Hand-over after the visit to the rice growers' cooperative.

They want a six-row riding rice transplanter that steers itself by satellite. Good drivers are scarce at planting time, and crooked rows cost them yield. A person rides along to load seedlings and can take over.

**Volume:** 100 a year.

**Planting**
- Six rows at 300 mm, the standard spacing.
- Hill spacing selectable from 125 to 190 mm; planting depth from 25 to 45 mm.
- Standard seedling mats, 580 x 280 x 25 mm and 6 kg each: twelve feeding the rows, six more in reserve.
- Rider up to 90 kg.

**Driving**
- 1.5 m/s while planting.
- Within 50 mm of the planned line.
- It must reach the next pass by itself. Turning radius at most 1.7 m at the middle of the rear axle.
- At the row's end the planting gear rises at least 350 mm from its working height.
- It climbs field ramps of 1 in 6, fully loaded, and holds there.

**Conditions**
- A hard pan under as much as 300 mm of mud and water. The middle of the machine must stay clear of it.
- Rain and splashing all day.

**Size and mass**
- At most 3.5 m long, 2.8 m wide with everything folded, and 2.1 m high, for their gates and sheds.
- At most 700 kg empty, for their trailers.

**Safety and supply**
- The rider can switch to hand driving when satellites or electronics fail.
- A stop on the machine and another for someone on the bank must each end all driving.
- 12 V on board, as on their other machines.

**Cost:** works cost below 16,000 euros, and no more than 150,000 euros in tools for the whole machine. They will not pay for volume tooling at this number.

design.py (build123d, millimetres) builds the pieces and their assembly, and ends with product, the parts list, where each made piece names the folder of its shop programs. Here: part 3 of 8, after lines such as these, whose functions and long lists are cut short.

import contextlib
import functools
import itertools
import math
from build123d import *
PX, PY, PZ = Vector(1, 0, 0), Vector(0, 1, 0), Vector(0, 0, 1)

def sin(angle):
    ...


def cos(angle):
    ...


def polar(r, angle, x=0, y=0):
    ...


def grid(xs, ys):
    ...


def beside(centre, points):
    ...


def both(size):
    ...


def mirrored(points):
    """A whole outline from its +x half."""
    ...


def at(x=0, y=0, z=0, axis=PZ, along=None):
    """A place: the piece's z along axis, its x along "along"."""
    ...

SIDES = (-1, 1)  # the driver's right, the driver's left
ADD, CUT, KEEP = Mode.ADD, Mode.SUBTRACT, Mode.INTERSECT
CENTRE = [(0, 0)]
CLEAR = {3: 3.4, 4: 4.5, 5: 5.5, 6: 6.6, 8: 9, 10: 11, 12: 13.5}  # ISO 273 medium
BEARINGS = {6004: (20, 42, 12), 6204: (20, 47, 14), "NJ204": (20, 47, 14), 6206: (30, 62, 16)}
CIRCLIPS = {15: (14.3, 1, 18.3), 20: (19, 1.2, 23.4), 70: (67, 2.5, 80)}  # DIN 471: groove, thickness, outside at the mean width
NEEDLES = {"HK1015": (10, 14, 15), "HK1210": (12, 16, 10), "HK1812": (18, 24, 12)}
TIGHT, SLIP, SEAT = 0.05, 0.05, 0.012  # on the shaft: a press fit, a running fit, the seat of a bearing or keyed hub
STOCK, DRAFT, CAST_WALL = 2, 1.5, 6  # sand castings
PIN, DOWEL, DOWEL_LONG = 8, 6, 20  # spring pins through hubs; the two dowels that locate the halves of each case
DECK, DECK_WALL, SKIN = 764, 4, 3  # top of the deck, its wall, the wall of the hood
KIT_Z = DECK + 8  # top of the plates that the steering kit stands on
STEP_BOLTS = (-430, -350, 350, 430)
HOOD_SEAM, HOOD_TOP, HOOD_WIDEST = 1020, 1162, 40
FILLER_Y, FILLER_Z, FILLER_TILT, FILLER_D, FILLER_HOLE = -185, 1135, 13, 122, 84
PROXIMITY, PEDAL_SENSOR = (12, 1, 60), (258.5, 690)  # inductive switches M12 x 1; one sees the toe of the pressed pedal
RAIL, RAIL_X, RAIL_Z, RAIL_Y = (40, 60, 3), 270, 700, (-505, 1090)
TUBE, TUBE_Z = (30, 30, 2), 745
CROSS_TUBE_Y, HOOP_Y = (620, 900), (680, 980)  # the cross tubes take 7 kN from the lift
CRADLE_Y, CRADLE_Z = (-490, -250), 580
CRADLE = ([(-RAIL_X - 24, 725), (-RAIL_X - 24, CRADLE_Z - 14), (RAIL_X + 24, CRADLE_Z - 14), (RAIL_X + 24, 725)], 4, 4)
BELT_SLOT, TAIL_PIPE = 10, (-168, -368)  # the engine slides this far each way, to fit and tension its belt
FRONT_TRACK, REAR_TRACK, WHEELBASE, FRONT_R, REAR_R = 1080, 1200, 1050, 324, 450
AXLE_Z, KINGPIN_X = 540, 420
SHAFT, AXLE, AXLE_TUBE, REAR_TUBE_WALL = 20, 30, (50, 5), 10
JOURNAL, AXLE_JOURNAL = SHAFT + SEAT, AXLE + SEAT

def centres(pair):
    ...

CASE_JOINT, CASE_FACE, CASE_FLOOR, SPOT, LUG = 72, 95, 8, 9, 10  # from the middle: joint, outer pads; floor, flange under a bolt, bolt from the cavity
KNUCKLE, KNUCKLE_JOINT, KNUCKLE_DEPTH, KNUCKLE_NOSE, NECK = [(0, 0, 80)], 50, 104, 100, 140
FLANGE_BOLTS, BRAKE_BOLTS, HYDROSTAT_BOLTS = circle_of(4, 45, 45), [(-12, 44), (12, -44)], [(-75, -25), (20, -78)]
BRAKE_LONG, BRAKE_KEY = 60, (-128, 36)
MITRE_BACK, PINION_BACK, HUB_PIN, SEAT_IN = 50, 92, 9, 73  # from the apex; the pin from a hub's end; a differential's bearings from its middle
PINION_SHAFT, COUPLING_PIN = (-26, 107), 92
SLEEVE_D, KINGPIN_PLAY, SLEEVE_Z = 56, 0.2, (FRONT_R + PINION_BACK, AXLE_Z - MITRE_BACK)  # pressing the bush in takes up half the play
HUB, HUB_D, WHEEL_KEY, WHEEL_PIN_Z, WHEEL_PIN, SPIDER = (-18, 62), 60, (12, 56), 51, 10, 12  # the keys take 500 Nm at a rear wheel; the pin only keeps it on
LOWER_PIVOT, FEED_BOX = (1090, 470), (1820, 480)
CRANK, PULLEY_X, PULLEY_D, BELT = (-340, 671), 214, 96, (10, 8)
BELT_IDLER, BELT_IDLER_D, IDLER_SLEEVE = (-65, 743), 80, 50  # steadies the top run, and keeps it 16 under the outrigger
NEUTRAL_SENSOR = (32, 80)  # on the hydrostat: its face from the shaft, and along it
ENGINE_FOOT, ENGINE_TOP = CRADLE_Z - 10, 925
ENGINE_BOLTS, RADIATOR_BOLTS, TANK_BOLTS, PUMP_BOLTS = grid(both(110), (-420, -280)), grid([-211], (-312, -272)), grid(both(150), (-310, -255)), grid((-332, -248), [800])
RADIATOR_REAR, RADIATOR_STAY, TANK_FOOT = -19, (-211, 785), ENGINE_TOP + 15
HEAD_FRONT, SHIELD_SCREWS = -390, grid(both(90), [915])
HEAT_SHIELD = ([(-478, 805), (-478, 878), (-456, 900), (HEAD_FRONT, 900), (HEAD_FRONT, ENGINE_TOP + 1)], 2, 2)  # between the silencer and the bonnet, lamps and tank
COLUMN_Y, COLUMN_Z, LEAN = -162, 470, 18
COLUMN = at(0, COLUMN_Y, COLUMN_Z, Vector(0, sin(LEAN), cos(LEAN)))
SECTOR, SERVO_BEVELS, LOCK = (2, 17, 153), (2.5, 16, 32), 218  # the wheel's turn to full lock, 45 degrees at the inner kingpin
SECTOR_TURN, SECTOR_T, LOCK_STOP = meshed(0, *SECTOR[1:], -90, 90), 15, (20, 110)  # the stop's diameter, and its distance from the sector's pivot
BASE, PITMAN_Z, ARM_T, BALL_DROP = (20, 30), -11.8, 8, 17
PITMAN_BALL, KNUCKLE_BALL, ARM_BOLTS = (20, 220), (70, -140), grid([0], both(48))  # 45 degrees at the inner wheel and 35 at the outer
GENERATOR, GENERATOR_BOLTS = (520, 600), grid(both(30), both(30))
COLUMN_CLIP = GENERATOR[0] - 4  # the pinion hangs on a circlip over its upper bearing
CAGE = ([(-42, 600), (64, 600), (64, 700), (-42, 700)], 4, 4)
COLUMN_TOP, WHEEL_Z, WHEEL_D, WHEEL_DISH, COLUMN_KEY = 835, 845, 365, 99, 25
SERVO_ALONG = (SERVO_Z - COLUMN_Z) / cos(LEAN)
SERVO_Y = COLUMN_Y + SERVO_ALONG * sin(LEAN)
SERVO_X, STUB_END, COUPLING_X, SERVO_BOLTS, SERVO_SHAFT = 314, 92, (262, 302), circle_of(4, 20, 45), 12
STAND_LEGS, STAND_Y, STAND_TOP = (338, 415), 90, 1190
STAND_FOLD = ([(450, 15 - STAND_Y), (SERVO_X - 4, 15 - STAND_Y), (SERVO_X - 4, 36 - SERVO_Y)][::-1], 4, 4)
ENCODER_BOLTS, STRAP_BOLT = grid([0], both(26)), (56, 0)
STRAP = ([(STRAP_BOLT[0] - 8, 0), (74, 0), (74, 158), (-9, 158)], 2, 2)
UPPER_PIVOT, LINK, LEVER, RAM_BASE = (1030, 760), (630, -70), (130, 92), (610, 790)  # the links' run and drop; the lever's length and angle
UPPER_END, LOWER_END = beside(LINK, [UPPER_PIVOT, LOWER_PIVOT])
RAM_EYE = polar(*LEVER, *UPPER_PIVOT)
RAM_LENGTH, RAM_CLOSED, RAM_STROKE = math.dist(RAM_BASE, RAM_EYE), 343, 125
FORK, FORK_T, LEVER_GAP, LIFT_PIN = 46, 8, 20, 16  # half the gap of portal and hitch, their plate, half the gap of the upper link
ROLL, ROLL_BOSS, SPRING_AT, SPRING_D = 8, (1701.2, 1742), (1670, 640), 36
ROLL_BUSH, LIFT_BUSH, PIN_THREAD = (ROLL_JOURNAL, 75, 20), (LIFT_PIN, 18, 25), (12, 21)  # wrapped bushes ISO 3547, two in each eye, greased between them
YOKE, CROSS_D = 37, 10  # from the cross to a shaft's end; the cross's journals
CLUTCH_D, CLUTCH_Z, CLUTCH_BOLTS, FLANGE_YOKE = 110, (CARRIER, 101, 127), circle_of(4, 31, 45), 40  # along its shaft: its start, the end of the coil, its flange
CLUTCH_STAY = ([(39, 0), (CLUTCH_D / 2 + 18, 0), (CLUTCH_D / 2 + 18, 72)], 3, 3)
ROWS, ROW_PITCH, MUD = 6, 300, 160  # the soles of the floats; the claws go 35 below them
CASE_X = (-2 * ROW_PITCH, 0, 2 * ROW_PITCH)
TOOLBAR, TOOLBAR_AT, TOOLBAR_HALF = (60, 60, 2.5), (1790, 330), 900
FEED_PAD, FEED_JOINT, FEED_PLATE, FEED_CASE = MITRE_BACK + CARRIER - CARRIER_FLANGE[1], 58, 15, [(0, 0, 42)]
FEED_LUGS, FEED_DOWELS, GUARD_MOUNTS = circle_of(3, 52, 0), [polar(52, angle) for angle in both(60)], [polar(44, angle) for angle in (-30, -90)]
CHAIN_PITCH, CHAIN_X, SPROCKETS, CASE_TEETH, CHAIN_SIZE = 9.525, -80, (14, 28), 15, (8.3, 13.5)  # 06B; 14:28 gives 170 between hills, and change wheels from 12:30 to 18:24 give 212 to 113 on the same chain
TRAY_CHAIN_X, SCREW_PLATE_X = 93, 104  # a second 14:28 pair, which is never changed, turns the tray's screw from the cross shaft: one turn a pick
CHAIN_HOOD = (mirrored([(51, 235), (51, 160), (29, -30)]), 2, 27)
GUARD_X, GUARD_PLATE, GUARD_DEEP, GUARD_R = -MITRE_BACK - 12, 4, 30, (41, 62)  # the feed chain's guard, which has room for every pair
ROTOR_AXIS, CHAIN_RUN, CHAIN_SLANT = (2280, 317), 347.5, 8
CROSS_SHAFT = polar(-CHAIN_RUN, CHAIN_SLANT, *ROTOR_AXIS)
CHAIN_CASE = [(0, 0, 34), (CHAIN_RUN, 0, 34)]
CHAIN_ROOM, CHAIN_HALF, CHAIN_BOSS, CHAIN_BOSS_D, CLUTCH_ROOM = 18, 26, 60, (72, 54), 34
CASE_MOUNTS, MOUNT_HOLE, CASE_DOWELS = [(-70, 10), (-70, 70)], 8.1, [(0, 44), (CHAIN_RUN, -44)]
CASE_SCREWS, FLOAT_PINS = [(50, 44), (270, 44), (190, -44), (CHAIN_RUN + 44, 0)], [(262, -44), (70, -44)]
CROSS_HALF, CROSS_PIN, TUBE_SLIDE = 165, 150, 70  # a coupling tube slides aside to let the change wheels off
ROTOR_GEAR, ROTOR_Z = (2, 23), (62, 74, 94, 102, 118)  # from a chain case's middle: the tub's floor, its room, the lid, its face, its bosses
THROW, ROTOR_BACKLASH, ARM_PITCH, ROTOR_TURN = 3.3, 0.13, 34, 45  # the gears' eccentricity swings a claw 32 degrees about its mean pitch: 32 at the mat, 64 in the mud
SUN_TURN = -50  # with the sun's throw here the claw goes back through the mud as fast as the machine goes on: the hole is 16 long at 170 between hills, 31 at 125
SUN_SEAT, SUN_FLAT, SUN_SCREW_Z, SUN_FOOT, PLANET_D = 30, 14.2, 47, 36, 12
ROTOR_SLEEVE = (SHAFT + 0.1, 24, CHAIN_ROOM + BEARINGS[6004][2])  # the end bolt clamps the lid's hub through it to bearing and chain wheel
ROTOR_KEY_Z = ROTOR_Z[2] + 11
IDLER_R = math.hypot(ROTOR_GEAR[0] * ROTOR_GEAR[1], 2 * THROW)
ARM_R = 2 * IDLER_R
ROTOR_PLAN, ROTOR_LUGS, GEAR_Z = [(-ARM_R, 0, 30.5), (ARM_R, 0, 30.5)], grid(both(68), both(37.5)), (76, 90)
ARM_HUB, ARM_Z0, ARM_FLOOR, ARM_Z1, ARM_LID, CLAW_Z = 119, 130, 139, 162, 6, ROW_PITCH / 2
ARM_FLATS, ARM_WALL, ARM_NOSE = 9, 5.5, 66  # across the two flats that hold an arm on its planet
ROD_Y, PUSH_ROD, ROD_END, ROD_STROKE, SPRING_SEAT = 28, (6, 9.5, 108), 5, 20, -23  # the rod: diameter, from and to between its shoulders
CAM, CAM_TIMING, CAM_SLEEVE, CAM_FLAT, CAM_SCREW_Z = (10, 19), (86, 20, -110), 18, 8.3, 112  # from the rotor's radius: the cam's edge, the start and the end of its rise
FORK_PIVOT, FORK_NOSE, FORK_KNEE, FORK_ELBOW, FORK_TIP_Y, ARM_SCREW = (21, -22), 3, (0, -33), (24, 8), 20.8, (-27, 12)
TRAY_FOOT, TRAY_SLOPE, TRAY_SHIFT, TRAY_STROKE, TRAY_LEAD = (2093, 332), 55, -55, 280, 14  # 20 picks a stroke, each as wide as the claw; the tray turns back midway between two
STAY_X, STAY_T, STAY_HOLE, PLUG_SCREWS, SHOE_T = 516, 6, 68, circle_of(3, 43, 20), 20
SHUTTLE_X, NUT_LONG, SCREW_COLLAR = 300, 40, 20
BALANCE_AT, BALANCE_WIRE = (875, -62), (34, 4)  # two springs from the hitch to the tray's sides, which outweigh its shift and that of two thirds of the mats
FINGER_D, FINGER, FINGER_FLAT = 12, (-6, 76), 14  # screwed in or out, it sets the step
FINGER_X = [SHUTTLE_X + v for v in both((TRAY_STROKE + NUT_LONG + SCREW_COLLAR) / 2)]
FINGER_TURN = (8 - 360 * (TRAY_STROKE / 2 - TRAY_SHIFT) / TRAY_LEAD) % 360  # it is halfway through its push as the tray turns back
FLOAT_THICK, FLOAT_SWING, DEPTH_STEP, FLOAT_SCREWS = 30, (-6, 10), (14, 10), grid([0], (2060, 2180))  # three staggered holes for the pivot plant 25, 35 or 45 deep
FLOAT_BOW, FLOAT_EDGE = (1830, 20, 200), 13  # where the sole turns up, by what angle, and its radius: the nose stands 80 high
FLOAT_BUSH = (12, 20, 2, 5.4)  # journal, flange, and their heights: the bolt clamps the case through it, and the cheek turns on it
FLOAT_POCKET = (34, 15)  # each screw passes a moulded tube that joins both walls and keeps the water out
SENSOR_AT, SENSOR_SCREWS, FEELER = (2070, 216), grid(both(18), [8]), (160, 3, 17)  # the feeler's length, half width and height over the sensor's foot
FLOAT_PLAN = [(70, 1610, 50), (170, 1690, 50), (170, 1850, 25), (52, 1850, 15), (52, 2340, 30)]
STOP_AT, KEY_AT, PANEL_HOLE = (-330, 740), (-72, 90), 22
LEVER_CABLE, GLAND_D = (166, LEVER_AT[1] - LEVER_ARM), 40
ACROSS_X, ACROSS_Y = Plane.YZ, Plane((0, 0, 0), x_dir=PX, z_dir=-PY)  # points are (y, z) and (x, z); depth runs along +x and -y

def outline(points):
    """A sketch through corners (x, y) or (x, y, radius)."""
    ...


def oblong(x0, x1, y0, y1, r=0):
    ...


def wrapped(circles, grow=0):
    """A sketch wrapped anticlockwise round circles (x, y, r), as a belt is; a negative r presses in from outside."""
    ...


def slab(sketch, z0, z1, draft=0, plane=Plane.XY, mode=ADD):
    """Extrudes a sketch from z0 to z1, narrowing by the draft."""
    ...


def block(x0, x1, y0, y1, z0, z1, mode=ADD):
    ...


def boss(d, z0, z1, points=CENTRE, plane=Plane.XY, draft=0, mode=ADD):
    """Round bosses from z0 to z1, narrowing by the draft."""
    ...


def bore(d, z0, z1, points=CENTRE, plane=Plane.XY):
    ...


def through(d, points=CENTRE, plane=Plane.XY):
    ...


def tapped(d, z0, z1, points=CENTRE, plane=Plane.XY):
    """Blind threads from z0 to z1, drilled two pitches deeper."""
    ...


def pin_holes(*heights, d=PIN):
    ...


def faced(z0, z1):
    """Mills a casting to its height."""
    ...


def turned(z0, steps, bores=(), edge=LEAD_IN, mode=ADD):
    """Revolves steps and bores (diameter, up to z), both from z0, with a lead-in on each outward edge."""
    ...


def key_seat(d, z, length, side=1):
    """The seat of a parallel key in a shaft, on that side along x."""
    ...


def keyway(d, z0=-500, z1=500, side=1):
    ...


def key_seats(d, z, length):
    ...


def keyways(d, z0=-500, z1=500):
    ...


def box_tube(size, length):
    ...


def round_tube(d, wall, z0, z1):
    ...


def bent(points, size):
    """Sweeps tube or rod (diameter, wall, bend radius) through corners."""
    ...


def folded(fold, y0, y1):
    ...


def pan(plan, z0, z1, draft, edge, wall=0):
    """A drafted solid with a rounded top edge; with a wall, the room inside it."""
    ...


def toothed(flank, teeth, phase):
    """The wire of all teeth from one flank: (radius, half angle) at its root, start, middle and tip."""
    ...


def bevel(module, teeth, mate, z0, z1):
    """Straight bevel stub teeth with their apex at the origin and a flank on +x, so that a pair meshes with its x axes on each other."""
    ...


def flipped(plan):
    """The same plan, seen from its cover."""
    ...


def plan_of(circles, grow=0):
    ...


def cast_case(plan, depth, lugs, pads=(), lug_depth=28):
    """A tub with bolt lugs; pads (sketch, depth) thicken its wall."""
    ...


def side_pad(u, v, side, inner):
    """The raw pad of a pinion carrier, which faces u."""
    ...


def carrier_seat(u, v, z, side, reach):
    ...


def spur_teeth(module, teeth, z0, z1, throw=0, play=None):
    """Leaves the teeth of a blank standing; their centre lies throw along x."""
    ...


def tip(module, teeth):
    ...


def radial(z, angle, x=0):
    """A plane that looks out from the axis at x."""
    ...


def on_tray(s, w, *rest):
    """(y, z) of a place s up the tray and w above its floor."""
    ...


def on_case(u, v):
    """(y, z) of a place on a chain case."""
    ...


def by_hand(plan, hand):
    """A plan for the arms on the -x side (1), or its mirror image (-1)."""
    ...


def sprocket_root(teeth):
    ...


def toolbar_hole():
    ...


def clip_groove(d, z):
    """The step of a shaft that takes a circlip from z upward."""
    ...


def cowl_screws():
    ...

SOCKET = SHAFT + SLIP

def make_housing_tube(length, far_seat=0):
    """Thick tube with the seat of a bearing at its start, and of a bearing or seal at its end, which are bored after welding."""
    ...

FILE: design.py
def make_spider(rim):
    inside = rim[0] - rim[1] / 2 - 0.1
    with BuildPart() as spider:
        slab(outline([p for a in (0, 120, 240) for p in ((*polar(44, a - 60), 30), polar(inside + 5, a - 3), polar(inside + 5, a + 3))]), -SPIDER / 2, SPIDER / 2)
        boss(2 * inside, -SPIDER, SPIDER, mode=KEEP)
        through(HUB_D + 0.3)
    return spider.part


def make_rim(rim):
    r, d, wall = rim
    with BuildPart() as hoop:
        Torus(r, d / 2)
        Torus(r, d / 2 - wall, mode=CUT)
    return hoop.part


def make_tyre(rim, r, width, lugs, paddles=0):
    inside = rim[0] - rim[1] / 4
    with BuildPart() as tyre:
        revolve((Plane.XZ * outline([(inside, -width / 2 + 8), (inside + 12, -width / 2, 6), (r - 18, -width / 2 + 6, 8), (r - 18, width / 2 - 6, 8), (inside + 12, width / 2, 6), (inside, width / 2 - 8)])).faces(), Axis.Z)
        for count, wide, foot, top in [(lugs, width + 2, inside + 10, r)] + [(paddles, 130, inside + 4, r - 8)] * bool(paddles):
            with BuildPart(mode=Mode.PRIVATE) as lug:
                slab(outline([(foot, -16), (top + 1, -10), (top + 1, 10), (foot, 16)] if top == r else [(foot, -7), (top, -5), (top, 5), (foot, 7)]), -wide / 2, wide / 2)
                boss(2 * r, -wide, wide, mode=KEEP)
            with PolarLocations(0, count, 0 if top == r else 180 / lugs):
                add(lug.part)
        Torus(rim[0], rim[1] / 2, mode=CUT)
    return tyre.part


# ---- Engine and hydrostatic unit
def make_engine():
    with BuildPart() as engine:
        slab(oblong(-140, 140, -440, -260, 12), ENGINE_FOOT, ENGINE_FOOT + 22)
        slab(outline([(-450, ENGINE_FOOT + 20, 30), (-230, ENGINE_FOOT + 20, 30), (-220, 850, 20), (-400, 850, 20), (-455, 740, 40)]), -150, 130, plane=ACROSS_X)
        slab(oblong(-165, 165, HEAD_FRONT, -235, 25), 850, ENGINE_TOP)
        boss(190, 130, 196, [CRANK], ACROSS_X)  # flywheel housing
        boss(180, -150, -186, [(-260, 790)], ACROSS_X)  # fan shroud
        boss(72, -120, 40, [(-192, 720)], ACROSS_X)  # starter
        boss(66, -110, 110, [(-432, 850)], ACROSS_X)  # silencer
        bent([(-100, -432, 850), (-146, -432, 850), (*TAIL_PIPE, 760), (*TAIL_PIPE, CRADLE_Z - 35)], (22, 0, 24))  # tail pipe
        bore(25.2, 150, 196, [CRANK], ACROSS_X)
        tapped(10, ENGINE_FOOT, ENGINE_FOOT + 22, ENGINE_BOLTS)
        tapped(8, ENGINE_TOP, ENGINE_TOP - 17, TANK_BOLTS)
        tapped(8, 130, 113, PUMP_BOLTS, ACROSS_X)
        tapped(6, -HEAD_FRONT, -HEAD_FRONT - 12, SHIELD_SCREWS, ACROSS_Y)
    return engine.part


def make_heat_shield():
    with BuildPart() as shield:
        folded(HEAT_SHIELD, -120, 120)
        through(CLEAR[6], SHIELD_SCREWS, ACROSS_X)
    return shield.part


def make_unit_shaft(d, z0, z1, key_z, key_length):
    """The turning part of a bought unit."""
    with BuildPart() as shaft:
        turned(z0, [(d + SEAT, z1)])
        key_seat(d, key_z, key_length)
    return shaft.part


def make_hydrostat_output():
    """The first pinion lies between its shoulder and a circlip."""
    groove = MITRE_BACK - CIRCLIPS[15][1] - 0.1
    with BuildPart() as shaft:
        turned(groove - 3, [(15 + SEAT, groove), clip_groove(15, groove), (15 + SEAT, 68), (SHAFT, CASE_FACE - 7), (15, CASE_FACE + 49.8)], edge=0.2)
        key_seat(15, 59, 14)
    return shaft.part


def make_idler_bracket():
    """It stands on the left rail."""
    (y, z), foot = BELT_IDLER, RAIL_Z + RAIL[1] / 2
    with BuildPart() as bracket:
        slab(outline([(y - 20, z + 15, 12), (y - 20, foot), (y + 20, foot), (y + 20, z + 15, 12)]), 0, 10)
        through(10, [BELT_IDLER])
    return bracket.part


def make_idler_sleeve():
    with BuildPart() as sleeve:
        turned(0, [(24, 1.8), (SHAFT, 22.2), (24, IDLER_SLEEVE)], [(10.2, IDLER_SLEEVE)], edge=0)
    return sleeve.part


def make_belt_idler():
    with BuildPart() as wheel:
        revolve((Plane.XZ * outline([(10.05, -10), (20, -10), (20, -1), (38, -1), (38, -10), (BELT_IDLER_D / 2, -10), (BELT_IDLER_D / 2, 10), (38, 10), (38, 1), (20, 1), (20, 10), (10.05, 10)])).faces(), Axis.Z)
    return wheel.part


def make_pulley(hole):
    with BuildPart() as pulley:
        r, w = PULLEY_D / 2, BELT[0] / 2
        revolve((Plane.XZ * outline([(hole / 2, -11), (r + 9, -11), (r + 9, -w - 3), (r, -w), (r, w), (r + 9, w + 3), (r + 9, 11), (hole / 2, 11)])).faces(), Axis.Z)
        keyway(hole)
    return pulley.part


def make_loop(circles, deep, wide):
    """A belt or chain that lies on its wheels."""
    with BuildPart() as loop:
        slab(wrapped(circles, deep), -wide / 2, wide / 2)
        slab(wrapped(circles), -wide / 2, wide / 2, mode=CUT)
    return loop.part


def make_hydrostat():
    with BuildPart() as unit:
        slab(wrapped([(0, 0, 27), *[(*p, 11) for p in HYDROSTAT_BOLTS]]), 0, 10)
        boss(39.9, -6, 30)
        slab(oblong(-52, 52, -52, 50, 14), 26, 104)
        boss(20, 50, 62, [(-25, NEUTRAL_SENSOR[1])], ACROSS_X)  # the swash plate's neutral detent
        bore(PROXIMITY[0], NEUTRAL_SENSOR[0] - 2, 52, [(0, NEUTRAL_SENSOR[1])], ACROSS_X)
        bore(15.2, -6, 50)
        bore(20.2, 50, 104)
        through(CLEAR[8], HYDROSTAT_BOLTS)
    return unit.part


def make_brake():
    with BuildPart() as brake:
        slab(oblong(-30, 30, -54, 54, 14), 0, 10)
        boss(41.9, -10, 0)
        boss(74, 10, BRAKE_LONG)
        bore(30, -10, 8)
        bore(62, 8, BRAKE_LONG - 3)
        through(CLEAR[8], flipped(BRAKE_BOLTS))
    return brake.part


def make_brake_discs():
    with BuildPart() as discs:
        turned(8.2, [(61, BRAKE_LONG - 3.2)], [(SHAFT, BRAKE_LONG - 3.2)])
        keyways(SHAFT)
    return discs.part


def make_radiator():
    with BuildPart() as radiator:
        block(-228, -194, -325, -260, ENGINE_FOOT, 640)
        slab(oblong(-325, RADIATOR_REAR, 640, 915, 14), -228, -194, plane=ACROSS_X)
        for z in range(675, 890, 24):
            block(-229, -224, -310, -40, z, z + 12, CUT)
        boss(30, 915, 935, [(-209, -120)])
        tapped(6, ENGINE_FOOT, ENGINE_FOOT + 14, RADIATOR_BOLTS)
        tapped(6, -RADIATOR_REAR, 14 - RADIATOR_REAR, [RADIATOR_STAY], ACROSS_Y)
    return radiator.part


def make_radiator_stay():
    x, z = RADIATOR_STAY
    with BuildPart() as stay:
        slab(oblong(x - 15, x + 15, TUBE_Z - 12, z + 15, 5), 0, -RADIATOR_REAR - TUBE[0] / 2)
        through(CLEAR[6], [RADIATOR_STAY])
    return stay.part


def make_pump():
    with BuildPart() as pump:
        slab(oblong(-345, -235, 778, 822, 12), 130, 140, plane=ACROSS_X)
        slab(oblong(-320, -260, 772, 840, 14), 140, 205, plane=ACROSS_X)
        boss(24, 320, 342, [(188, 825)], ACROSS_Y)  # its relief valve, which spills to the inlet
        through(CLEAR[8], PUMP_BOLTS, ACROSS_X)
    return pump.part


FILLER = at(0, FILLER_Y, FILLER_Z, Vector(0, -sin(FILLER_TILT), cos(FILLER_TILT)))


def make_tank():
    with BuildPart() as tank:
        plan = oblong(-138, 138, -325, -75, 35)
        add(pan(plan, TANK_FOOT, 1065, 3, 25))
        boss(60, -85, -3, plane=Plane(FILLER))
        boss(112, -46, -26, plane=Plane(FILLER))  # catches what is spilt through the cowl
        bore(108, -44, -26, plane=Plane(FILLER))
        boss(60, -45, -25, plane=Plane(FILLER))
        slab(oblong(-165, 165, -324, -241, 10), TANK_FOOT, TANK_FOOT + 10)
        add(pan(plan, TANK_FOOT, 1065, 3, 25, 4).moved(at(z=3)), mode=CUT)
        bore(52, -90, 0, plane=Plane(FILLER))
        through(CLEAR[8], TANK_BOLTS)
    return tank.part


def make_filler_cap():
    with BuildPart() as cap:
        revolve((Plane.XZ * outline([(0, -3), (30, -3), (30, -18), (34, -18), (34, 0), (FILLER_D / 2, 0), (FILLER_D / 2, 9, 6), (48, 9), (42, 4), (0, 4)])).faces(), Axis.Z)
        slab(outline([(-48, 3), (48, 3), (36, 18, 10), (-36, 18, 10)]), -7, 7, plane=ACROSS_Y)
    return cap.part


# ---- Steering
BASE_FRONT = (CRADLE[0][1][1] - COLUMN_Z - BASE[1] * cos(LEAN)) / sin(LEAN) - 0.5


def make_steering_base():
    with BuildPart() as base:
        slab(outline([(-70, -BASE_FRONT), (70, -BASE_FRONT), (70, -150, 40), (36, 34, 25), (-36, 34, 25), (-70, -150, 40)]), *BASE)
        through(AXLE_TUBE[0] + 0.3)
        through(12, [(0, -centres(SECTOR))])
        through(LOCK_STOP[0] + 0.3, [(0, LOCK_STOP[1] - centres(SECTOR))])
    return base.part


def make_column_tube():
    return make_housing_tube(GENERATOR[0] - BASE[0], GENERATOR[0] - COLUMN_CLIP + BEARINGS[6004][2])


def make_column_stay():
    top = COLUMN_Y + (TUBE_Z - COLUMN_Z) * sin(LEAN) / cos(LEAN)
    with BuildPart() as stay:
        slab(outline([(-40, top - 40, 20), (40, top - 40, 20), (70, -TUBE[0] / 2), (-70, -TUBE[0] / 2)]), -2, 2)
        slab(oblong(-25.2, 25.2, top - 27.1, top + 27.1, 25), -2, 2, mode=CUT)
    return stay.part


def make_column_flange():
    with BuildPart() as flange:
        slab(oblong(-42, 42, -42, 42, 10), 0, 8)
        through(AXLE_TUBE[0] + 0.3)
        through(CLEAR[8], GENERATOR_BOLTS)
    return flange.part


def make_steering_pinion():
    with BuildPart() as shaft:
        turned(0, [(tip(*SECTOR[:2]), 16), (26, BASE[0]), (JOURNAL, COLUMN_CLIP), clip_groove(SHAFT, COLUMN_CLIP), (JOURNAL, GENERATOR[0] + 32)])
        key_seats(SHAFT, GENERATOR[0] + 17, COLUMN_KEY)
        spur_teeth(*SECTOR[:2], 0, 16)
    return shaft.part


def make_sector(cut=True):
    """Its teeth point along +x; the ends of its window meet the stop at full lock."""
    (module, pinion, teeth), (stop, reach) = SECTOR, LOCK_STOP
    ends = [(*polar(reach, 90 - SECTOR_TURN + turn), stop / 2 + 0.2) for turn in both(LOCK * pinion / teeth)]
    with BuildPart() as sector:
        slab(outline([(-32, -30, 28), polar(140, -31), polar(180, -31), (200, 0), polar(180, 31), polar(140, 31), (-32, 30, 28)]), 0, SECTOR_T)
        boss(tip(module, teeth), 0, SECTOR_T, mode=KEEP)
        slab(wrapped([(56, 0, 14), ends[0], (reach + 14, 0, stop / 2 + 0.2), ends[1]]), 0, SECTOR_T, mode=CUT)
        through(36.3)
        if cut:
            spur_teeth(module, teeth, 0, SECTOR_T)
    return sector.part


def make_sector_hub():
    with BuildPart() as hub:
        turned(PITMAN_Z, [(36, BASE[0] - 0.2)], [(16, BASE[0] - 0.2)])
    return hub.part


def make_pitman_arm():
    x, y = PITMAN_BALL
    with BuildPart() as arm:
        slab(wrapped([(0, 0, 30), (x, y, 16), (-x, y, 16)]), 0, ARM_T)
        through(36.3)
        through(12.2, grid(both(x), [y]))
    return arm.part


def make_shoulder_screw(d, length, thread):
    with BuildPart() as screw:
        turned(-length - 1.5 * thread, [(thread, -length), (d - SLIP, 0), (1.5 * d, 0.7 * d)])
        with BuildSketch(Plane.XY.offset(0.7 * d)):
            RegularPolygon(d / 4, 6, major_radius=False)
        extrude(amount=-0.4 * d, mode=CUT)
    return screw.part


def make_steering_arm():
    with BuildPart() as arm:
        slab(wrapped([(*KNUCKLE_BALL, 16), (*STRAP_BOLT, 16), (*ARM_BOLTS[1], 15), (0, 0, 42), (*ARM_BOLTS[0], 15)]), 0, ARM_T)
        through(SLEEVE_D + 6.4)
        through(CLEAR[10], ARM_BOLTS)
        through(12.2, [KNUCKLE_BALL])
        through(4, [STRAP_BOLT])
    return arm.part


def make_rod_end():
    with BuildPart() as end:
        boss(30, -6, 6)
        boss(17.5, 12, 50, plane=ACROSS_X)
        Sphere(11.15, mode=CUT)
        bore(12, 28, 50, plane=ACROSS_X)
    return end.part


def make_rod_end_ball():
    with BuildPart() as ball:
        Sphere(11.11)
        faced(-8, 8)
        through(12)
    return ball.part


TIE_ENDS = [((COLUMN * at(side * PITMAN_BALL[0], PITMAN_BALL[1] - centres(SECTOR), PITMAN_Z - BALL_DROP)).position, Vector(side * (KINGPIN_X + KNUCKLE_BALL[0]), KNUCKLE_BALL[1], FRONT_R + NECK - BALL_DROP)) for side in SIDES]
TIE_LENGTH = (TIE_ENDS[1][1] - TIE_ENDS[1][0]).length

def make_tie_rod():
    with BuildPart() as rod:
        turned(31, [(12, 63), (16, TIE_LENGTH - 63), (12, TIE_LENGTH - 31)])
    return rod.part


def make_torque_generator():
    with BuildPart() as unit:
        slab(oblong(-42, 42, -42, 42, 10), *GENERATOR)
        through(34.2)
        through(CLEAR[8], GENERATOR_BOLTS)
    return unit.part


def make_generator_rotor():
    with BuildPart() as rotor:
        boss(34, *GENERATOR)
        for end, depth in zip(GENERATOR, (33, -33)):
            bore(SHAFT, end, end + depth)
            keyways(SHAFT, end, end + depth)
    return rotor.part


def make_gear_cage():
    with BuildPart() as cage:
        folded(CAGE, -42, 42)
        through(CLEAR[8], GENERATOR_BOLTS)
        through(30)
        bore(16, 50, 70, [(0, SERVO_ALONG)], ACROSS_X)
    return cage.part


def make_dash_plate():
    y = COLUMN_Y + (HOOD_TOP - SKIN - 3 - COLUMN_Z) * sin(LEAN) / cos(LEAN)
    with BuildPart() as plate:
        slab(outline(mirrored([(60, 25, 20), (177, 96, 10), (177, 132, 10), (170, 168, 14)])), 0, 6)
        slab(oblong(-25.1, 25.1, y - 27.4, y + 27.4, 25), 0, 6, mode=CUT)
        through(6, cowl_screws())
        through(32, [KEY_AT])  # the leads bear on the cowl's smaller hole, clear of the steel
        through(8, [LEVER_CABLE])  # holds the sheath
    return plate.part


def make_steering_shaft():
    with BuildPart() as shaft:
        turned(GENERATOR[1] - 32, [(JOURNAL, COLUMN_TOP - 24), (26, COLUMN_TOP - 12), (JOURNAL, WHEEL_Z + 29), (12, WHEEL_Z + 50)])
        for z in (GENERATOR[1] - 17, WHEEL_Z + 14):
            key_seat(SHAFT, z, COLUMN_KEY)
        pin_holes(SERVO_ALONG + 32)
    return shaft.part


def make_servo_wheel():
    module, pinion, wheel = SERVO_BEVELS
    with BuildPart() as gear:
        bevel(module, wheel, pinion, 12, 24)
        boss(82, 0, 30, mode=KEEP)
        bore(54, 0, 19)
        boss(82, 24, 26)
        boss(36, 24, 40)
        through(SHAFT)
        pin_holes(32)
    return gear.part


def make_servo_pinion():
    with BuildPart() as gear:
        bevel(*SERVO_BEVELS, 28, 40)
        boss(24, 40, 57)
        through(SERVO_SHAFT)
        pin_holes(50, d=4)
    return gear.part


def make_flanged_bush(inside, outside, length, flange):
    with BuildPart() as bush:
        turned(-2, [(flange, 0), (outside, length - 2)], [(inside, length - 2)], edge=0)
    return bush.part


def make_pinion_stub():
    with BuildPart() as shaft:
        turned(30, [(SERVO_SHAFT - SLIP, STUB_END)])
        pin_holes(50, d=4)
        key_seat(SERVO_SHAFT, STUB_END - 10, 16)
    return shaft.part


def make_servo_shaft():
    with BuildPart() as shaft:
        boss(SERVO_SHAFT, STUB_END + 2, COUPLING_X[0] + 19)
        pin_holes(STUB_END + 11, COUPLING_X[0] + 10, d=4)
    return shaft.part


def make_servo_coupling():
    with BuildPart() as coupling:
        turned(COUPLING_X[0], [(28, COUPLING_X[1])], [(SERVO_SHAFT, COUPLING_X[1])], edge=1)
        pin_holes(COUPLING_X[0] + 10, d=4)
        keyway(SERVO_SHAFT)
        bore(5, 0, -20, [(0, COUPLING_X[1] - 9)], ACROSS_X)
    return coupling.part


def make_servo():
    with BuildPart() as servo:
        turned(-3, [(32, 0), (52, 66), (58, 156), (36, 251)], edge=1)
        bore(SERVO_SHAFT + 0.2, -3, 20)
        tapped(5, 0, 10, SERVO_BOLTS)
    return servo.part


def make_servo_bracket():
    with BuildPart() as bracket:
        folded(STAND_FOLD, -42, 42)
        for d, points in ((32.2, CENTRE), (CLEAR[5], SERVO_BOLTS)):
            through(d, [(u, v - SERVO_Y) for u, v in points], ACROSS_X)
    return bracket.part


def make_stand_foot():
    with BuildPart() as foot:
        slab(oblong(315, 456, -20, STAND_Y + 22, 8), 0, KIT_Z - DECK)
        through(CLEAR[8], grid(STEP_BOLTS[2:], [0]))
    return foot.part


def make_stand_brace():
    x = STAND_LEGS[1] + TUBE[0] / 2
    with BuildPart() as brace:
        slab(outline([(x + 4, KIT_Z), (x + 26, KIT_Z), (x + 26, 800), (x + 22, 1040, 8), (x, 1040), (x, 980)]), 0, 5)
    return brace.part


def make_steering_wheel():
    r = WHEEL_D / 2 - 15
    with BuildPart() as wheel:
        with Locations((0, 0, WHEEL_DISH)):
            Torus(r, 15)
        revolve((Plane.XZ * outline([(SHAFT / 2, 0), (46, 0, 8), (66, 50, 8), (22, 54), (22, 30), (SHAFT / 2, 30)])).faces(), Axis.Z)
        with BuildPart(mode=Mode.PRIVATE) as spoke:
            slab(outline([(40, 4), (92, 20, 40), (r + 3, WHEEL_DISH - 7), (r - 8, WHEEL_DISH + 4), (84, 52, 40), (40, 48)]), -15, 15, plane=ACROSS_Y)
        with PolarLocations(0, 3, -12, 306):
            add(spoke.part)
        keyway(SHAFT, 0, 30)
    return wheel.part


def make_encoder():
    with BuildPart() as encoder:
        slab(wrapped([(*p, 7) for p in ENCODER_BOLTS]), 0, 4)
        boss(38, 0, 34)
        bore(10.2, 20, 34)
        through(CLEAR[4], ENCODER_BOLTS)
    return encoder.part


def make_encoder_shaft():
    with BuildPart() as shaft:
        boss(10, 20, 42)
        tapped(4, 42, 32)
    return shaft.part


def make_encoder_strap():
    with BuildPart() as strap:
        folded(STRAP, -8, 8)
        bore(CLEAR[4], -1, 5, [STRAP_BOLT])
        bore(CLEAR[4], 150, 165)
    return strap.part


# ---- Lift
def make_portal_plate():
    foot = TUBE_Z + TUBE[0] / 2
    with BuildPart() as plate:
        slab(outline([(RAM_BASE[0] - 30, foot), (CROSS_TUBE_Y[1] + RAIL[0] / 2 + 0.3, foot), (CROSS_TUBE_Y[1] + RAIL[0] / 2 + 0.3, foot - 28), (UPPER_PIVOT[0] + 28, foot - 28, 26), (UPPER_PIVOT[0] + 28, foot + 28, 26), (900, foot + 58, 100), (RAM_BASE[0] - 30, foot + 58, 26)]), 0, FORK_T)
        through(LIFT_PIN + 0.2, [RAM_BASE, UPPER_PIVOT])
    return plate.part


def make_upper_link():
    with BuildPart() as link:
        slab(wrapped([(*UPPER_PIVOT, 30), (*UPPER_END, 27)]), 0, FORK_T)
        slab(wrapped([(*UPPER_PIVOT, 30), (UPPER_PIVOT[0] + 90, UPPER_PIVOT[1] - 5, 24), (*RAM_EYE, 20)]), 0, FORK_T)
        through(36.3, [UPPER_PIVOT, UPPER_END])
        through(LIFT_PIN + 0.2, [RAM_EYE])
    return link.part


def make_pivot_tube():
    with BuildPart() as tube:
        turned(0.3 - FORK, [(36, FORK - 0.3)], [(LIFT_BUSH[1], FORK - 0.3)])
        bore(6, 0, 20, plane=ACROSS_X)
    return tube.part


def make_lift_pin(half=FORK):
    """Its nut draws the plates of a fork against its head, so that only the bushes turn on it."""
    grip, (thread, length) = 2 * (half + FORK_T) - 0.1, PIN_THREAD
    with BuildPart() as pin:
        turned(-grip - length, [(thread, -grip - 3), (thread - 2.6, -grip), (LIFT_PIN - SLIP, 0), (26, 7)])
        for side in SIDES:
            block(side * 11, side * 14, -14, 14, 0, 7, CUT)
    return pin.part


def make_lower_link():
    with BuildPart() as link:
        slab(wrapped([(*LOWER_PIVOT, 27), (*LOWER_END, 27)]), 0, FORK_T)
        through(36.3, [LOWER_PIVOT, LOWER_END])
    return link.part


def make_hitch_plate():
    with BuildPart() as plate:
        slab(wrapped([(*LOWER_END, 27), (LOWER_END[0], FEED_BOX[1] + 30, 25), (*UPPER_END, 26)]), 0, FORK_T)
        slab(wrapped([(UPPER_END[0], UPPER_END[1] - 10, 24), (*on_tray(*BALANCE_AT), 14)]), 0, FORK_T)  # the horn for a balance spring
        through(30.3, [LOWER_END])
        through(LIFT_PIN + 0.2, [UPPER_END])
        through(8, [SPRING_AT, on_tray(*BALANCE_AT)])
    return plate.part


def make_hitch_shaft():
    half = RAIL_X - RAIL[0] / 2
    with BuildPart() as shaft:
        turned(-half, [(30, half)])
        for side in SIDES:
            tapped(12, side * half, side * (half - 22))
    return shaft.part


def make_roll_boss():
    with BuildPart() as ring:
        turned(ROLL_BOSS[0] + 0.1, [(2 * FORK, ROLL_BOSS[1] - 0.1)], [(ROLL_BUSH[1], ROLL_BOSS[1] - 0.1)])
        bore(6, 0, FORK + 1, [(0, sum(ROLL_BOSS) / 2)], ACROSS_X)
    return ring.part


def make_ram_barrel():
    with BuildPart() as barrel:
        boss(36, 0.3 - FORK, FORK - 0.3, plane=ACROSS_X)
        turned(14, [(30, 60), (60, 110 + RAM_STROKE + 45)], edge=2)
        bore(50, 80, 110 + RAM_STROKE)
        bore(30.1, 80, 300)
        through(LIFT_PIN + 0.2, plane=ACROSS_X)
    return barrel.part


def make_ram_rod():
    with BuildPart() as rod:
        boss(36, 0.3 - LEVER_GAP, LEVER_GAP - 0.3, plane=ACROSS_X)
        turned(80 - RAM_CLOSED, [(49.9, 110 - RAM_CLOSED), (30, -10)], edge=0)
        through(LIFT_PIN + 0.2, plane=ACROSS_X)
    return rod.part


def yoke_ears():
    for side in SIDES:
        slab(outline([(-11, -11, 10.5), (11, -11, 10.5), (11, 38), (-11, 38)]), side * 19, side * 26, plane=ACROSS_X)
    block(-26, 26, -11, 11, 32, 38)
    through(CROSS_D + 0.1, plane=ACROSS_X)


def make_end_yoke():
    with BuildPart() as yoke:
        yoke_ears()
        boss(32, 34, 66)
        bore(SHAFT, YOKE - 1, 66)
        through(PIN, [(0, YOKE + PINION_SHAFT[1] - COUPLING_PIN)], ACROSS_Y)
    return yoke.part


def make_flange_yoke():
    with BuildPart() as yoke:
        yoke_ears()
        boss(75, FLANGE_YOKE - 6, FLANGE_YOKE)
        through(CLEAR[6], CLUTCH_BOLTS)
    return yoke.part


def make_clutch():
    """Rotor, plates and armature, drawn engaged as one piece."""
    start, coil, face = CLUTCH_Z
    with BuildPart() as clutch:
        turned(start, [(26.5, start + 1), (38, start + 2.8), (34, coil), (CLUTCH_D, coil + 8), (90, face)], [(SHAFT, PINION_SHAFT[1] + 0.5), (28, face)])
        keyway(SHAFT)
        tapped(6, face, face - 12, CLUTCH_BOLTS)
    return clutch.part


def make_clutch_coil():
    """Its lug lies along +x."""
    start, end = CLUTCH_Z[0] + 3, CLUTCH_Z[1] - 0.2
    with BuildPart() as coil:
        turned(start, [(CLUTCH_D, end)], [(34.1, end)])
        slab(oblong(CLUTCH_D / 2 - 5, CLUTCH_D / 2 + 23, -14, 14, 3), start, start + 4)
        block(CLUTCH_D / 2 + 13, CLUTCH_D, -8.4, 8.4, start, start + 4, CUT)
    return coil.part


def make_clutch_stay():
    with BuildPart() as stay:
        folded(CLUTCH_STAY, -8, 8)
        bore(CLEAR[8], -1, 5, [(math.hypot(*FLANGE_BOLTS[0]), 0)])
    return stay.part


def make_cross(grow=0):
    with BuildPart() as cross:
        Sphere(13)
        for plane in (ACROSS_X, Plane.XZ):
            boss(CROSS_D + grow, -26, 26, plane=plane)
            boss(15, -18.9, 18.9, plane=plane)
    return cross.part


def make_cardan_half(outer):
    with BuildPart() as half:
        yoke_ears()
        slab(oblong(-15, 15, -15, 15, 4) if outer else oblong(-11, 11, -11, 11, 2), 34, 300)
        if outer:
            slab(oblong(-11.1, 11.1, -11.1, 11.1, 2), 50, 300, mode=CUT)
    return half.part


# ---- Planter frame and feed box
def make_toolbar():
    with BuildPart() as bar:
        box_tube(TOOLBAR, 2 * TOOLBAR_HALF)
    return bar.part


def make_roll_stop():
    drop = FEED_BOX[1] - TOOLBAR_AT[1] - 20
    half = (drop * cos(ROLL) - FEED_BOX[1] + LOWER_END[1] - 18) / sin(ROLL)
    with BuildPart() as stop:
        slab(outline([(half - 30, ROLL_BOSS[0], 4), (half, ROLL_BOSS[0], 4), (half, TOOLBAR_AT[0] - TOOLBAR[0] / 2), (half - 60, TOOLBAR_AT[0] - TOOLBAR[0] / 2)]), -8, 0)
    return stop.part


def make_feed_plate(screw=False):
    """It closes the feed box; its twin holds the near bearing of the tray's screw, and lets a driver through to the box's bolts."""
    face = FEED_PLATE * screw
    y, z = TOOLBAR_AT
    with BuildPart() as plate:
        slab(outline([(y - 40, z - 42, 10), (y + 42, z - 42, 10), (FEED_BOX[0] + 66, FEED_BOX[1] - 20, 60), (FEED_BOX[0] + 66, FEED_BOX[1] + 60, 55), (y - 40, FEED_BOX[1] + 60, 30)]), 0, FEED_PLATE)
        toolbar_hole()
        through(36, [FEED_BOX])
        bore(BEARINGS[6004][1], face, abs(face - 12), [FEED_BOX])
        through(16 if screw else CLEAR[8], beside(FEED_BOX, FEED_LUGS))
        if not screw:
            through(DOWEL, beside(FEED_BOX, FEED_DOWELS))
    return plate.part


def make_feed_box(raw=False):
    back = -FEED_JOINT - MITRE_BACK - 12
    with BuildPart() as box:
        cast_case(FEED_CASE, FEED_JOINT + MITRE_BACK + CASE_FLOOR - 1, FEED_LUGS + FEED_DOWELS, [(side_pad(-FEED_PAD, 0, -1, -10), FEED_JOINT + MITRE_BACK + CASE_FLOOR - 1),
                                                                                             *[(plan_of([(*spot, 10)]), STOCK - back) for spot in GUARD_MOUNTS]])
        boss(58, back + 6, back - STOCK, draft=DRAFT)
        if not raw:
            faced(back, 0)
            carrier_seat(-FEED_PAD, 0, -FEED_JOINT, -1, 44)
            through(BEARINGS[6004][1])
            tapped(8, 0, -19, FEED_LUGS)
            through(DOWEL, FEED_DOWELS)
            tapped(5, back, back + 13, GUARD_MOUNTS)
    return box.part


def make_feed_shaft():
    with BuildPart() as shaft:
        turned(CHAIN_X - 8, [(JOURNAL, -20), (26, FEED_JOINT), (JOURNAL, FEED_JOINT + 12)])
        key_seat(SHAFT, CHAIN_X + 5, 20)
        pin_holes(HUB_PIN - MITRE_BACK)
    return shaft.part


def make_reversing_screw():
    """The trip fingers screw into its collars."""
    first, last = [SHUTTLE_X + v for v in both((TRAY_STROKE + NUT_LONG) / 2)]
    with BuildPart() as screw:
        turned(TRAY_CHAIN_X - 18, [(JOURNAL, SCREW_PLATE_X + FEED_PLATE), (26, first - SCREW_COLLAR), (32, first), (24, last), (32, last + SCREW_COLLAR), (26, STAY_X - 2.5), (JOURNAL, STAY_X + 10)])
        key_seat(SHAFT, TRAY_CHAIN_X - 5, 20)
        for x in FINGER_X:
            bore(24, FINGER_FLAT, 20, plane=radial(x, FINGER_TURN))
            through(FINGER_D, plane=radial(x, FINGER_TURN))
    return screw.part


def make_trip_finger():
    (foot, reach), r = FINGER, FINGER_D / 2
    with BuildPart() as finger:
        revolve((Plane.XZ * outline([(0, foot), (r - 1, foot), (r, foot + 1), (r, reach - 3), (r - 2, reach), (0, reach)])).faces(), Axis.Z)
        through(4, [(0, reach / 2 + 6)], ACROSS_X)  # for a tommy bar
    return finger.part


def make_chain_hood():
    with BuildPart() as cover:
        folded(CHAIN_HOOD, 0, SCREW_PLATE_X - FEED_JOINT - FEED_PLATE)
    return cover.part


def make_shuttle_nut():
    with BuildPart() as nut:
        turned(-NUT_LONG / 2, [(66, 8 - NUT_LONG / 2), (38, NUT_LONG / 2)], [(24.1, NUT_LONG / 2)])
        through(6, grid(both(26), [0]))
    return nut.part


def sprocket_teeth(teeth):
    root = sprocket_root(teeth)
    slab(Face(toothed([(root, 130 / teeth), (root, 130 / teeth), (root + 2.5, 70 / teeth), (root + 5.1, 25 / teeth)], teeth, 0)), -2.65, 2.65)


def make_sprocket(teeth, z0, z1):
    with BuildPart() as sprocket:
        sprocket_teeth(teeth)
        turned(z0, [(26.5, z0 + 2), (34, z1 - 2), (26.5, z1)], edge=0)
        through(SHAFT)
        keyway(SHAFT)
    return sprocket.part


def make_safety_clutch():
    """It slips at 20 Nm, 235 N at a claw. Hub, balls, springs and sprocket are drawn engaged as one piece."""
    with BuildPart() as clutch:
        sprocket_teeth(CASE_TEETH)
        turned(-CLUTCH_ROOM, [(26.5, 2 - CLUTCH_ROOM), (34, 8), (56, CLUTCH_ROOM - 2), (26.5, CLUTCH_ROOM)], edge=0)
        through(SHAFT)
        keyway(SHAFT)
    return clutch.part


GUARD_PLAN = [(*FEED_BOX, GUARD_R[0]), (*CROSS_SHAFT, GUARD_R[1])]
GUARD_SCREWS = [tuple(a + (b - a) * share for a, b in zip(FEED_BOX, CROSS_SHAFT)) for share in (0.25, 0.65)]


def make_guard_plate():
    with BuildPart() as plate:
        slab(wrapped(GUARD_PLAN), 0, GUARD_PLATE)
        through(CLEAR[5], beside(FEED_BOX, GUARD_MOUNTS))
        through(36, [FEED_BOX])
        slab(wrapped([(*CROSS_SHAFT, 18), (CROSS_SHAFT[0], CROSS_SHAFT[1] - 80, 18)]), 0, GUARD_PLATE, mode=CUT)  # lets the cross shaft in, and water out
        through(6, GUARD_SCREWS)
    return plate.part


def guard_body(wall=0):
    return pan(wrapped(flipped(GUARD_PLAN)), -15, GUARD_DEEP, 3, 8, wall)


def make_chain_guard():
    with BuildPart() as guard:
        add(guard_body())
        add(guard_body(SKIN), mode=CUT)
        block(0, 3000, -1000, 0, 0, GUARD_DEEP + 1, KEEP)
        through(SHAFT + 2, flipped([CROSS_SHAFT]))
        through(CLEAR[6], flipped(GUARD_SCREWS))
    return guard.part


def make_chain(circles):
    with BuildPart() as chain:
        add(make_loop(circles, *CHAIN_SIZE))
        slab(wrapped(circles, 5.3), -2.86, 2.86, mode=CUT)
    return chain.part


def make_case_bracket():
    y, z = TOOLBAR_AT
    with BuildPart() as bracket:
        slab(wrapped([(y - 28, z - 28, 14), *[(*on_case(*p), 15) for p in CASE_MOUNTS], (y + 28, z + 28, 14), (y - 28, z + 28, 14)]), 0, STAY_T)
        toolbar_hole()
        through(MOUNT_HOLE, [on_case(*p) for p in CASE_MOUNTS])
    return bracket.part


# ---- Chain cases and floats
def sun_screw(hand):
    """It bears on the flat behind the sun's throw."""
    return radial(-SUN_SCREW_Z, hand * (SUN_TURN + 180 - CHAIN_SLANT), CHAIN_RUN)


def make_chain_case(hand=1, raw=False):
    rear, bolts, mounts = [(CHAIN_RUN, 0)], by_hand(CASE_SCREWS + FLOAT_PINS, hand), by_hand(CASE_MOUNTS, hand)
    with BuildPart() as case:
        cast_case(CHAIN_CASE, CHAIN_HALF - 1, bolts + by_hand(CASE_DOWELS, hand), [(wrapped(by_hand([*[(*p, 12) for p in CASE_MOUNTS[::-1]], (-5, 0, 38)], hand)), CHAIN_HALF - 1)], CHAIN_HALF - 1)
        boss(19, 2 - CHAIN_HALF, -CHAIN_HALF - STOCK, bolts + mounts, draft=DRAFT)
        for d, end in zip(CHAIN_BOSS_D, (CENTRE, rear)):
            boss(d, 2 - CHAIN_HALF, -CHAIN_BOSS - STOCK, end, draft=DRAFT)
        if not raw:
            faced(-CHAIN_BOSS, 0)
            bore(22, -CHAIN_HALF, -CHAIN_HALF - 3, bolts + mounts)
            through(CLEAR[8], bolts)
            through(MOUNT_HOLE, mounts)
            through(DOWEL, by_hand(CASE_DOWELS, hand))
            bore(60, -10, -CLUTCH_ROOM)
            bore(BEARINGS[6004][1], -10, -CLUTCH_ROOM - 12)
            through(30)
            bore(BEARINGS[6004][1], -10, -CHAIN_ROOM - 12, rear)
            through(28, rear)
            bore(SUN_SEAT, -SUN_FOOT, -CHAIN_BOSS, rear)
            bore(6, 0, 30, plane=sun_screw(hand))
    return case.part


def make_cross_shaft():
    with BuildPart() as shaft:
        turned(-CROSS_HALF, [(JOURNAL, CROSS_HALF)])
        for z in (0, CHAIN_X + 5, TRAY_CHAIN_X - 5):
            key_seat(SHAFT, z, 20)
        pin_holes(*both(CROSS_PIN))
    return shaft.part


def make_coupling_tube():
    start, end = CROSS_PIN - 15, CASE_X[2] - CROSS_PIN + 15
    with BuildPart() as tube:
        round_tube(26, 3.5, start, end)
        bore(SOCKET, start, start + 36)
        bore(SOCKET, end, end - 32 - TUBE_SLIDE)
        pin_holes(CROSS_PIN, CASE_X[2] - CROSS_PIN)
    return tube.part


def make_rotor_shaft():
    end = ROTOR_Z[4] - 1  # short of the hubs' faces
    with BuildPart() as shaft:
        turned(-end, [(JOURNAL, end)])
        for z in (0, *both(ROTOR_KEY_Z)):
            key_seat(SHAFT, z, 20)
        for side in SIDES:
            tapped(8, side * end, side * (end - 16))
    return shaft.part


def ski(high):
    """The side view (y, z) of a float, so high over its sole."""
    y, angle, radius = FLOAT_BOW
    knee = (y + high * math.tan(math.radians(angle / 2)), MUD + high)
    return [polar(350, 180 - angle, *knee), (*knee, radius - high), (FLOAT_PLAN[-1][1] + 60, MUD + high)]


def float_body(wall=0):
    with BuildPart() as body:
        with BuildSketch(Plane.XY.offset(MUD + FLOAT_THICK / 2)) as plan:
            add(outline(mirrored(FLOAT_PLAN)))
            if wall:
                offset(amount=-wall)
        extrude(amount=150, both=True)
        slab(outline(ski(wall) + ski(FLOAT_THICK - wall)[::-1]), -200, 200, plane=ACROSS_X, mode=KEEP)
        skins = [face for face in body.faces() if abs(face.normal_at().Z) > 0.5]
        walls = [edge for face in body.faces() if face not in skins for edge in face.edges()]
        fillet([edge for face in skins for edge in face.edges() if edge in walls], FLOAT_EDGE - wall)
        boss(FLOAT_POCKET[0] + 2 * wall, MUD, MUD + FLOAT_POCKET[1] + wall, FLOAT_SCREWS, draft=5, mode=CUT)
        fillet(body.edges(Select.LAST).group_by(Axis.Z)[-1], 2 + wall)
        through(CLEAR[8] + 2 * wall, FLOAT_SCREWS)
    return body.part


def make_float():
    with BuildPart() as body:
        add(float_body())
        add(float_body(3), mode=CUT)
    return body.part


FLOAT_TOP, CHEEK_X, CHEEK_T, CHEEK_TOP = MUD + FLOAT_THICK, CHAIN_HALF + FLOAT_BUSH[3] - 0.2, 3, 287  # two cheeks, welded to a foot, straddle a chain case


def make_float_bracket():
    (y, z), guide = [on_case(*p) for p in FLOAT_PINS]
    reach, line = math.dist((y, z), guide), math.degrees(math.atan2(z - guide[1], y - guide[0])) + 180
    back, step = DEPTH_STEP
    front, rear, top = guide[0] - 18, y + back + 16, CHEEK_TOP
    with BuildPart() as bracket:
        slab(outline([(front, FLOAT_TOP), (rear, FLOAT_TOP), (rear, top, 8), (y - 16, top, 8), (y - 40, 216, 10), (SENSOR_AT[0] + 45, 216, 10), (SENSOR_AT[0] + 25, 228, 10), (front + 60, 228, 10), (front + 50, top, 8), (front, top, 8)]), 0, CHEEK_T)
        through(FLOAT_BUSH[0] + 0.2, [(y, z), *[(y + back, z + v) for v in both(step)]])
        with BuildSketch():  # two slots in one, for the middle hole and for the outer two; its ends stop the swing
            for centre in (y, y + back):
                SlotArc(Edge.make_circle(reach, Plane((centre, z, 0)), line - FLOAT_SWING[1] + 0.7, line - FLOAT_SWING[0] - 0.7), FLOAT_BUSH[0] + 5)
        extrude(amount=CHEEK_T, mode=CUT)
        through(3, beside(SENSOR_AT, flipped(SENSOR_SCREWS)))
    return bracket.part


def make_float_bush():
    journal, flange, thick, high = FLOAT_BUSH
    with BuildPart() as bush:
        turned(0, [(flange, thick), (journal, high)], [(8.2, high)], edge=0.2)
    return bush.part


def make_float_foot():
    with BuildPart() as foot:
        slab(oblong(*both(CHEEK_X - CHEEK_T), FLOAT_SCREWS[0][1] - 60, FLOAT_SCREWS[1][1] + 30), 0, CHEEK_T)
        through(CLEAR[8], FLOAT_SCREWS)
    return foot.part


def make_float_sensor():
    with BuildPart() as sensor:
        slab(oblong(-12, 12, -13, 13, 3), 0, FEELER[2] - 0.5)
        slab(oblong(-22, 22, 3, 13, 3), 0, 3)
        through(CLEAR[3], SENSOR_SCREWS)
        bore(6.1, 4, FEELER[2])
    return sensor.part


def make_feeler():
    length, half, high = FEELER
    with BuildPart() as feeler:
        boss(6, 4.1, high)
        slab(wrapped([(0, 0, half), (length, 0, half)]), high, high + 3)
        boss(14, high, high + 3)
    return feeler.part


# ---- Rotary cases. Sun, idler and planet are equal eccentric gears, each with a tooth on its throw
def make_rotor_tub(raw=False):
    depth = ROTOR_Z[2] - ROTOR_Z[0]
    with BuildPart() as tub:
        slab(wrapped(ROTOR_PLAN, 5.5), STOCK, -depth - STOCK, DRAFT)
        boss(16, STOCK, -20, ROTOR_LUGS, draft=DRAFT)
        slab(wrapped(ROTOR_PLAN), STOCK, ROTOR_Z[1] - ROTOR_Z[2], DRAFT, mode=CUT)
        if not raw:
            faced(-depth, 0)
            through(31)
            bore(40, -depth, 7.5 - depth)
            bore(10, -10, 2 - depth, grid(both(IDLER_R), [0]))
            bore(NEEDLES["HK1210"][1], -10, 2 - depth, grid(both(ARM_R), [0]))
            tapped(6, 0, -14, ROTOR_LUGS)
    return tub.part


def make_rotor_lid(raw=False):
    face, top = [ROTOR_Z[2] - z for z in ROTOR_Z[3:]]
    with BuildPart() as lid:
        slab(wrapped(ROTOR_PLAN, 5.5), STOCK, face - 1, DRAFT)
        boss(16, STOCK, face - 1, ROTOR_LUGS, draft=DRAFT)
        boss(38, face, top - STOCK, grid((0, *both(ARM_R)), [0]), draft=DRAFT)
        if not raw:
            faced(top, 0)
            through(SHAFT)
            keyway(SHAFT)
            through(NEEDLES["HK1210"][1], grid(both(ARM_R), [0]))
            bore(CAM_SLEEVE, top, top + 13, grid(both(ARM_R), [0]))
            for side in SIDES:
                bore(5, side * ARM_R, side * (ARM_R + 20), [(0, ROTOR_Z[2] - CAM_SCREW_Z)], ACROSS_X)
            bore(10, 0, -6, grid(both(IDLER_R), [0]))
            through(CLEAR[6], ROTOR_LUGS)
            bore(12, face, face - 2, ROTOR_LUGS)
    return lid.part


def rotor_teeth(throw, blank=False):
    if blank:
        boss(tip(*ROTOR_GEAR) + 2 * throw + 1, *GEAR_Z)
    else:
        boss(tip(*ROTOR_GEAR), *GEAR_Z, [(throw, 0)])
        spur_teeth(*ROTOR_GEAR, *GEAR_Z, throw, ROTOR_BACKLASH)


def make_sun(blank=False):
    with BuildPart() as sun:
        turned(SUN_FOOT, [(SUN_SEAT + SEAT, GEAR_Z[1])])
        rotor_teeth(THROW, blank)
        through(ROTOR_SLEEVE[1] + 0.5)
        block(-SUN_FLAT, -20, -10, 10, SUN_SCREW_Z - 5, SUN_SCREW_Z + 5, CUT)
    return sun.part


def make_rotor_sleeve():
    inside, outside, start = ROTOR_SLEEVE
    with BuildPart() as sleeve:
        turned(start, [(outside, ROTOR_Z[2])], [(inside, ROTOR_Z[2])], edge=0.2)
    return sleeve.part


def make_idler():
    """Drawn about its teeth; it turns on its bore."""
    with BuildPart() as idler:
        turned(ROTOR_Z[1] + 0.2, [(28, ROTOR_Z[2] - 0.2)])
        rotor_teeth(0)
        through(NEEDLES["HK1015"][1], [(-THROW, 0)])
    return idler.part


def make_planet(blank=False):
    with BuildPart() as planet:
        turned(ROTOR_Z[0] + 2.5, [(PLANET_D, ROTOR_Z[1] + 0.2), (20, ROTOR_Z[2] - 0.2), (PLANET_D, ARM_Z1 + ARM_LID - 1.5), (8, ARM_Z1 + ARM_LID + 11)])
        rotor_teeth(THROW, blank)
        for side in SIDES:
            block(side * ARM_FLATS / 2, side * 7, -7, 7, ARM_Z1, ARM_Z1 + 20, CUT)
    return planet.part


def make_cam(hand=1, blank=False):
    """Its flat faces out from the rotor. The fork drops off its edge into a pocket as the claw is deepest."""
    (low, high), (edge, start, end) = CAM, CAM_TIMING
    spot = lambda r, angle: polar(r, -hand * angle)
    with BuildPart() as cam:
        turned(ROTOR_Z[4] - 13, [(CAM_SLEEVE + SEAT, ROTOR_Z[4]), (CAM_SLEEVE, CLAW_Z)])
        with BuildSketch(Plane.XY.offset(CLAW_Z - 4)):
            with BuildLine():
                ThreePointArc(spot(high, end), spot(high, 160), spot(high, edge))
                Line(spot(high, edge), spot(low, edge + 6))
                ThreePointArc(spot(low, edge + 6), spot(low, 40), spot(low, start))
                ThreePointArc(spot(low, start), spot((low + high) / 2 - 1.5, (start + end) / 2), spot(high, end))
            make_face()
            fillet(vertices().sort_by_distance((*spot(low, edge + 6), 0))[0], FORK_NOSE)
        extrude(amount=8)
        if blank:
            boss(2 * high + 1, CLAW_Z - 4, CLAW_Z + 4)
        through(PLANET_D + 0.5)
        block(CAM_FLAT, 12, -8, 8, CAM_SCREW_Z - 5, CAM_SCREW_Z + 5, CUT)
    return cam.part


# ---- Planting arms
def arm_nose(hand):
    """On the push rod's axis."""
    return Plane((0, hand * ROD_Y, CLAW_Z - ARM_Z1), x_dir=PY, z_dir=PX)
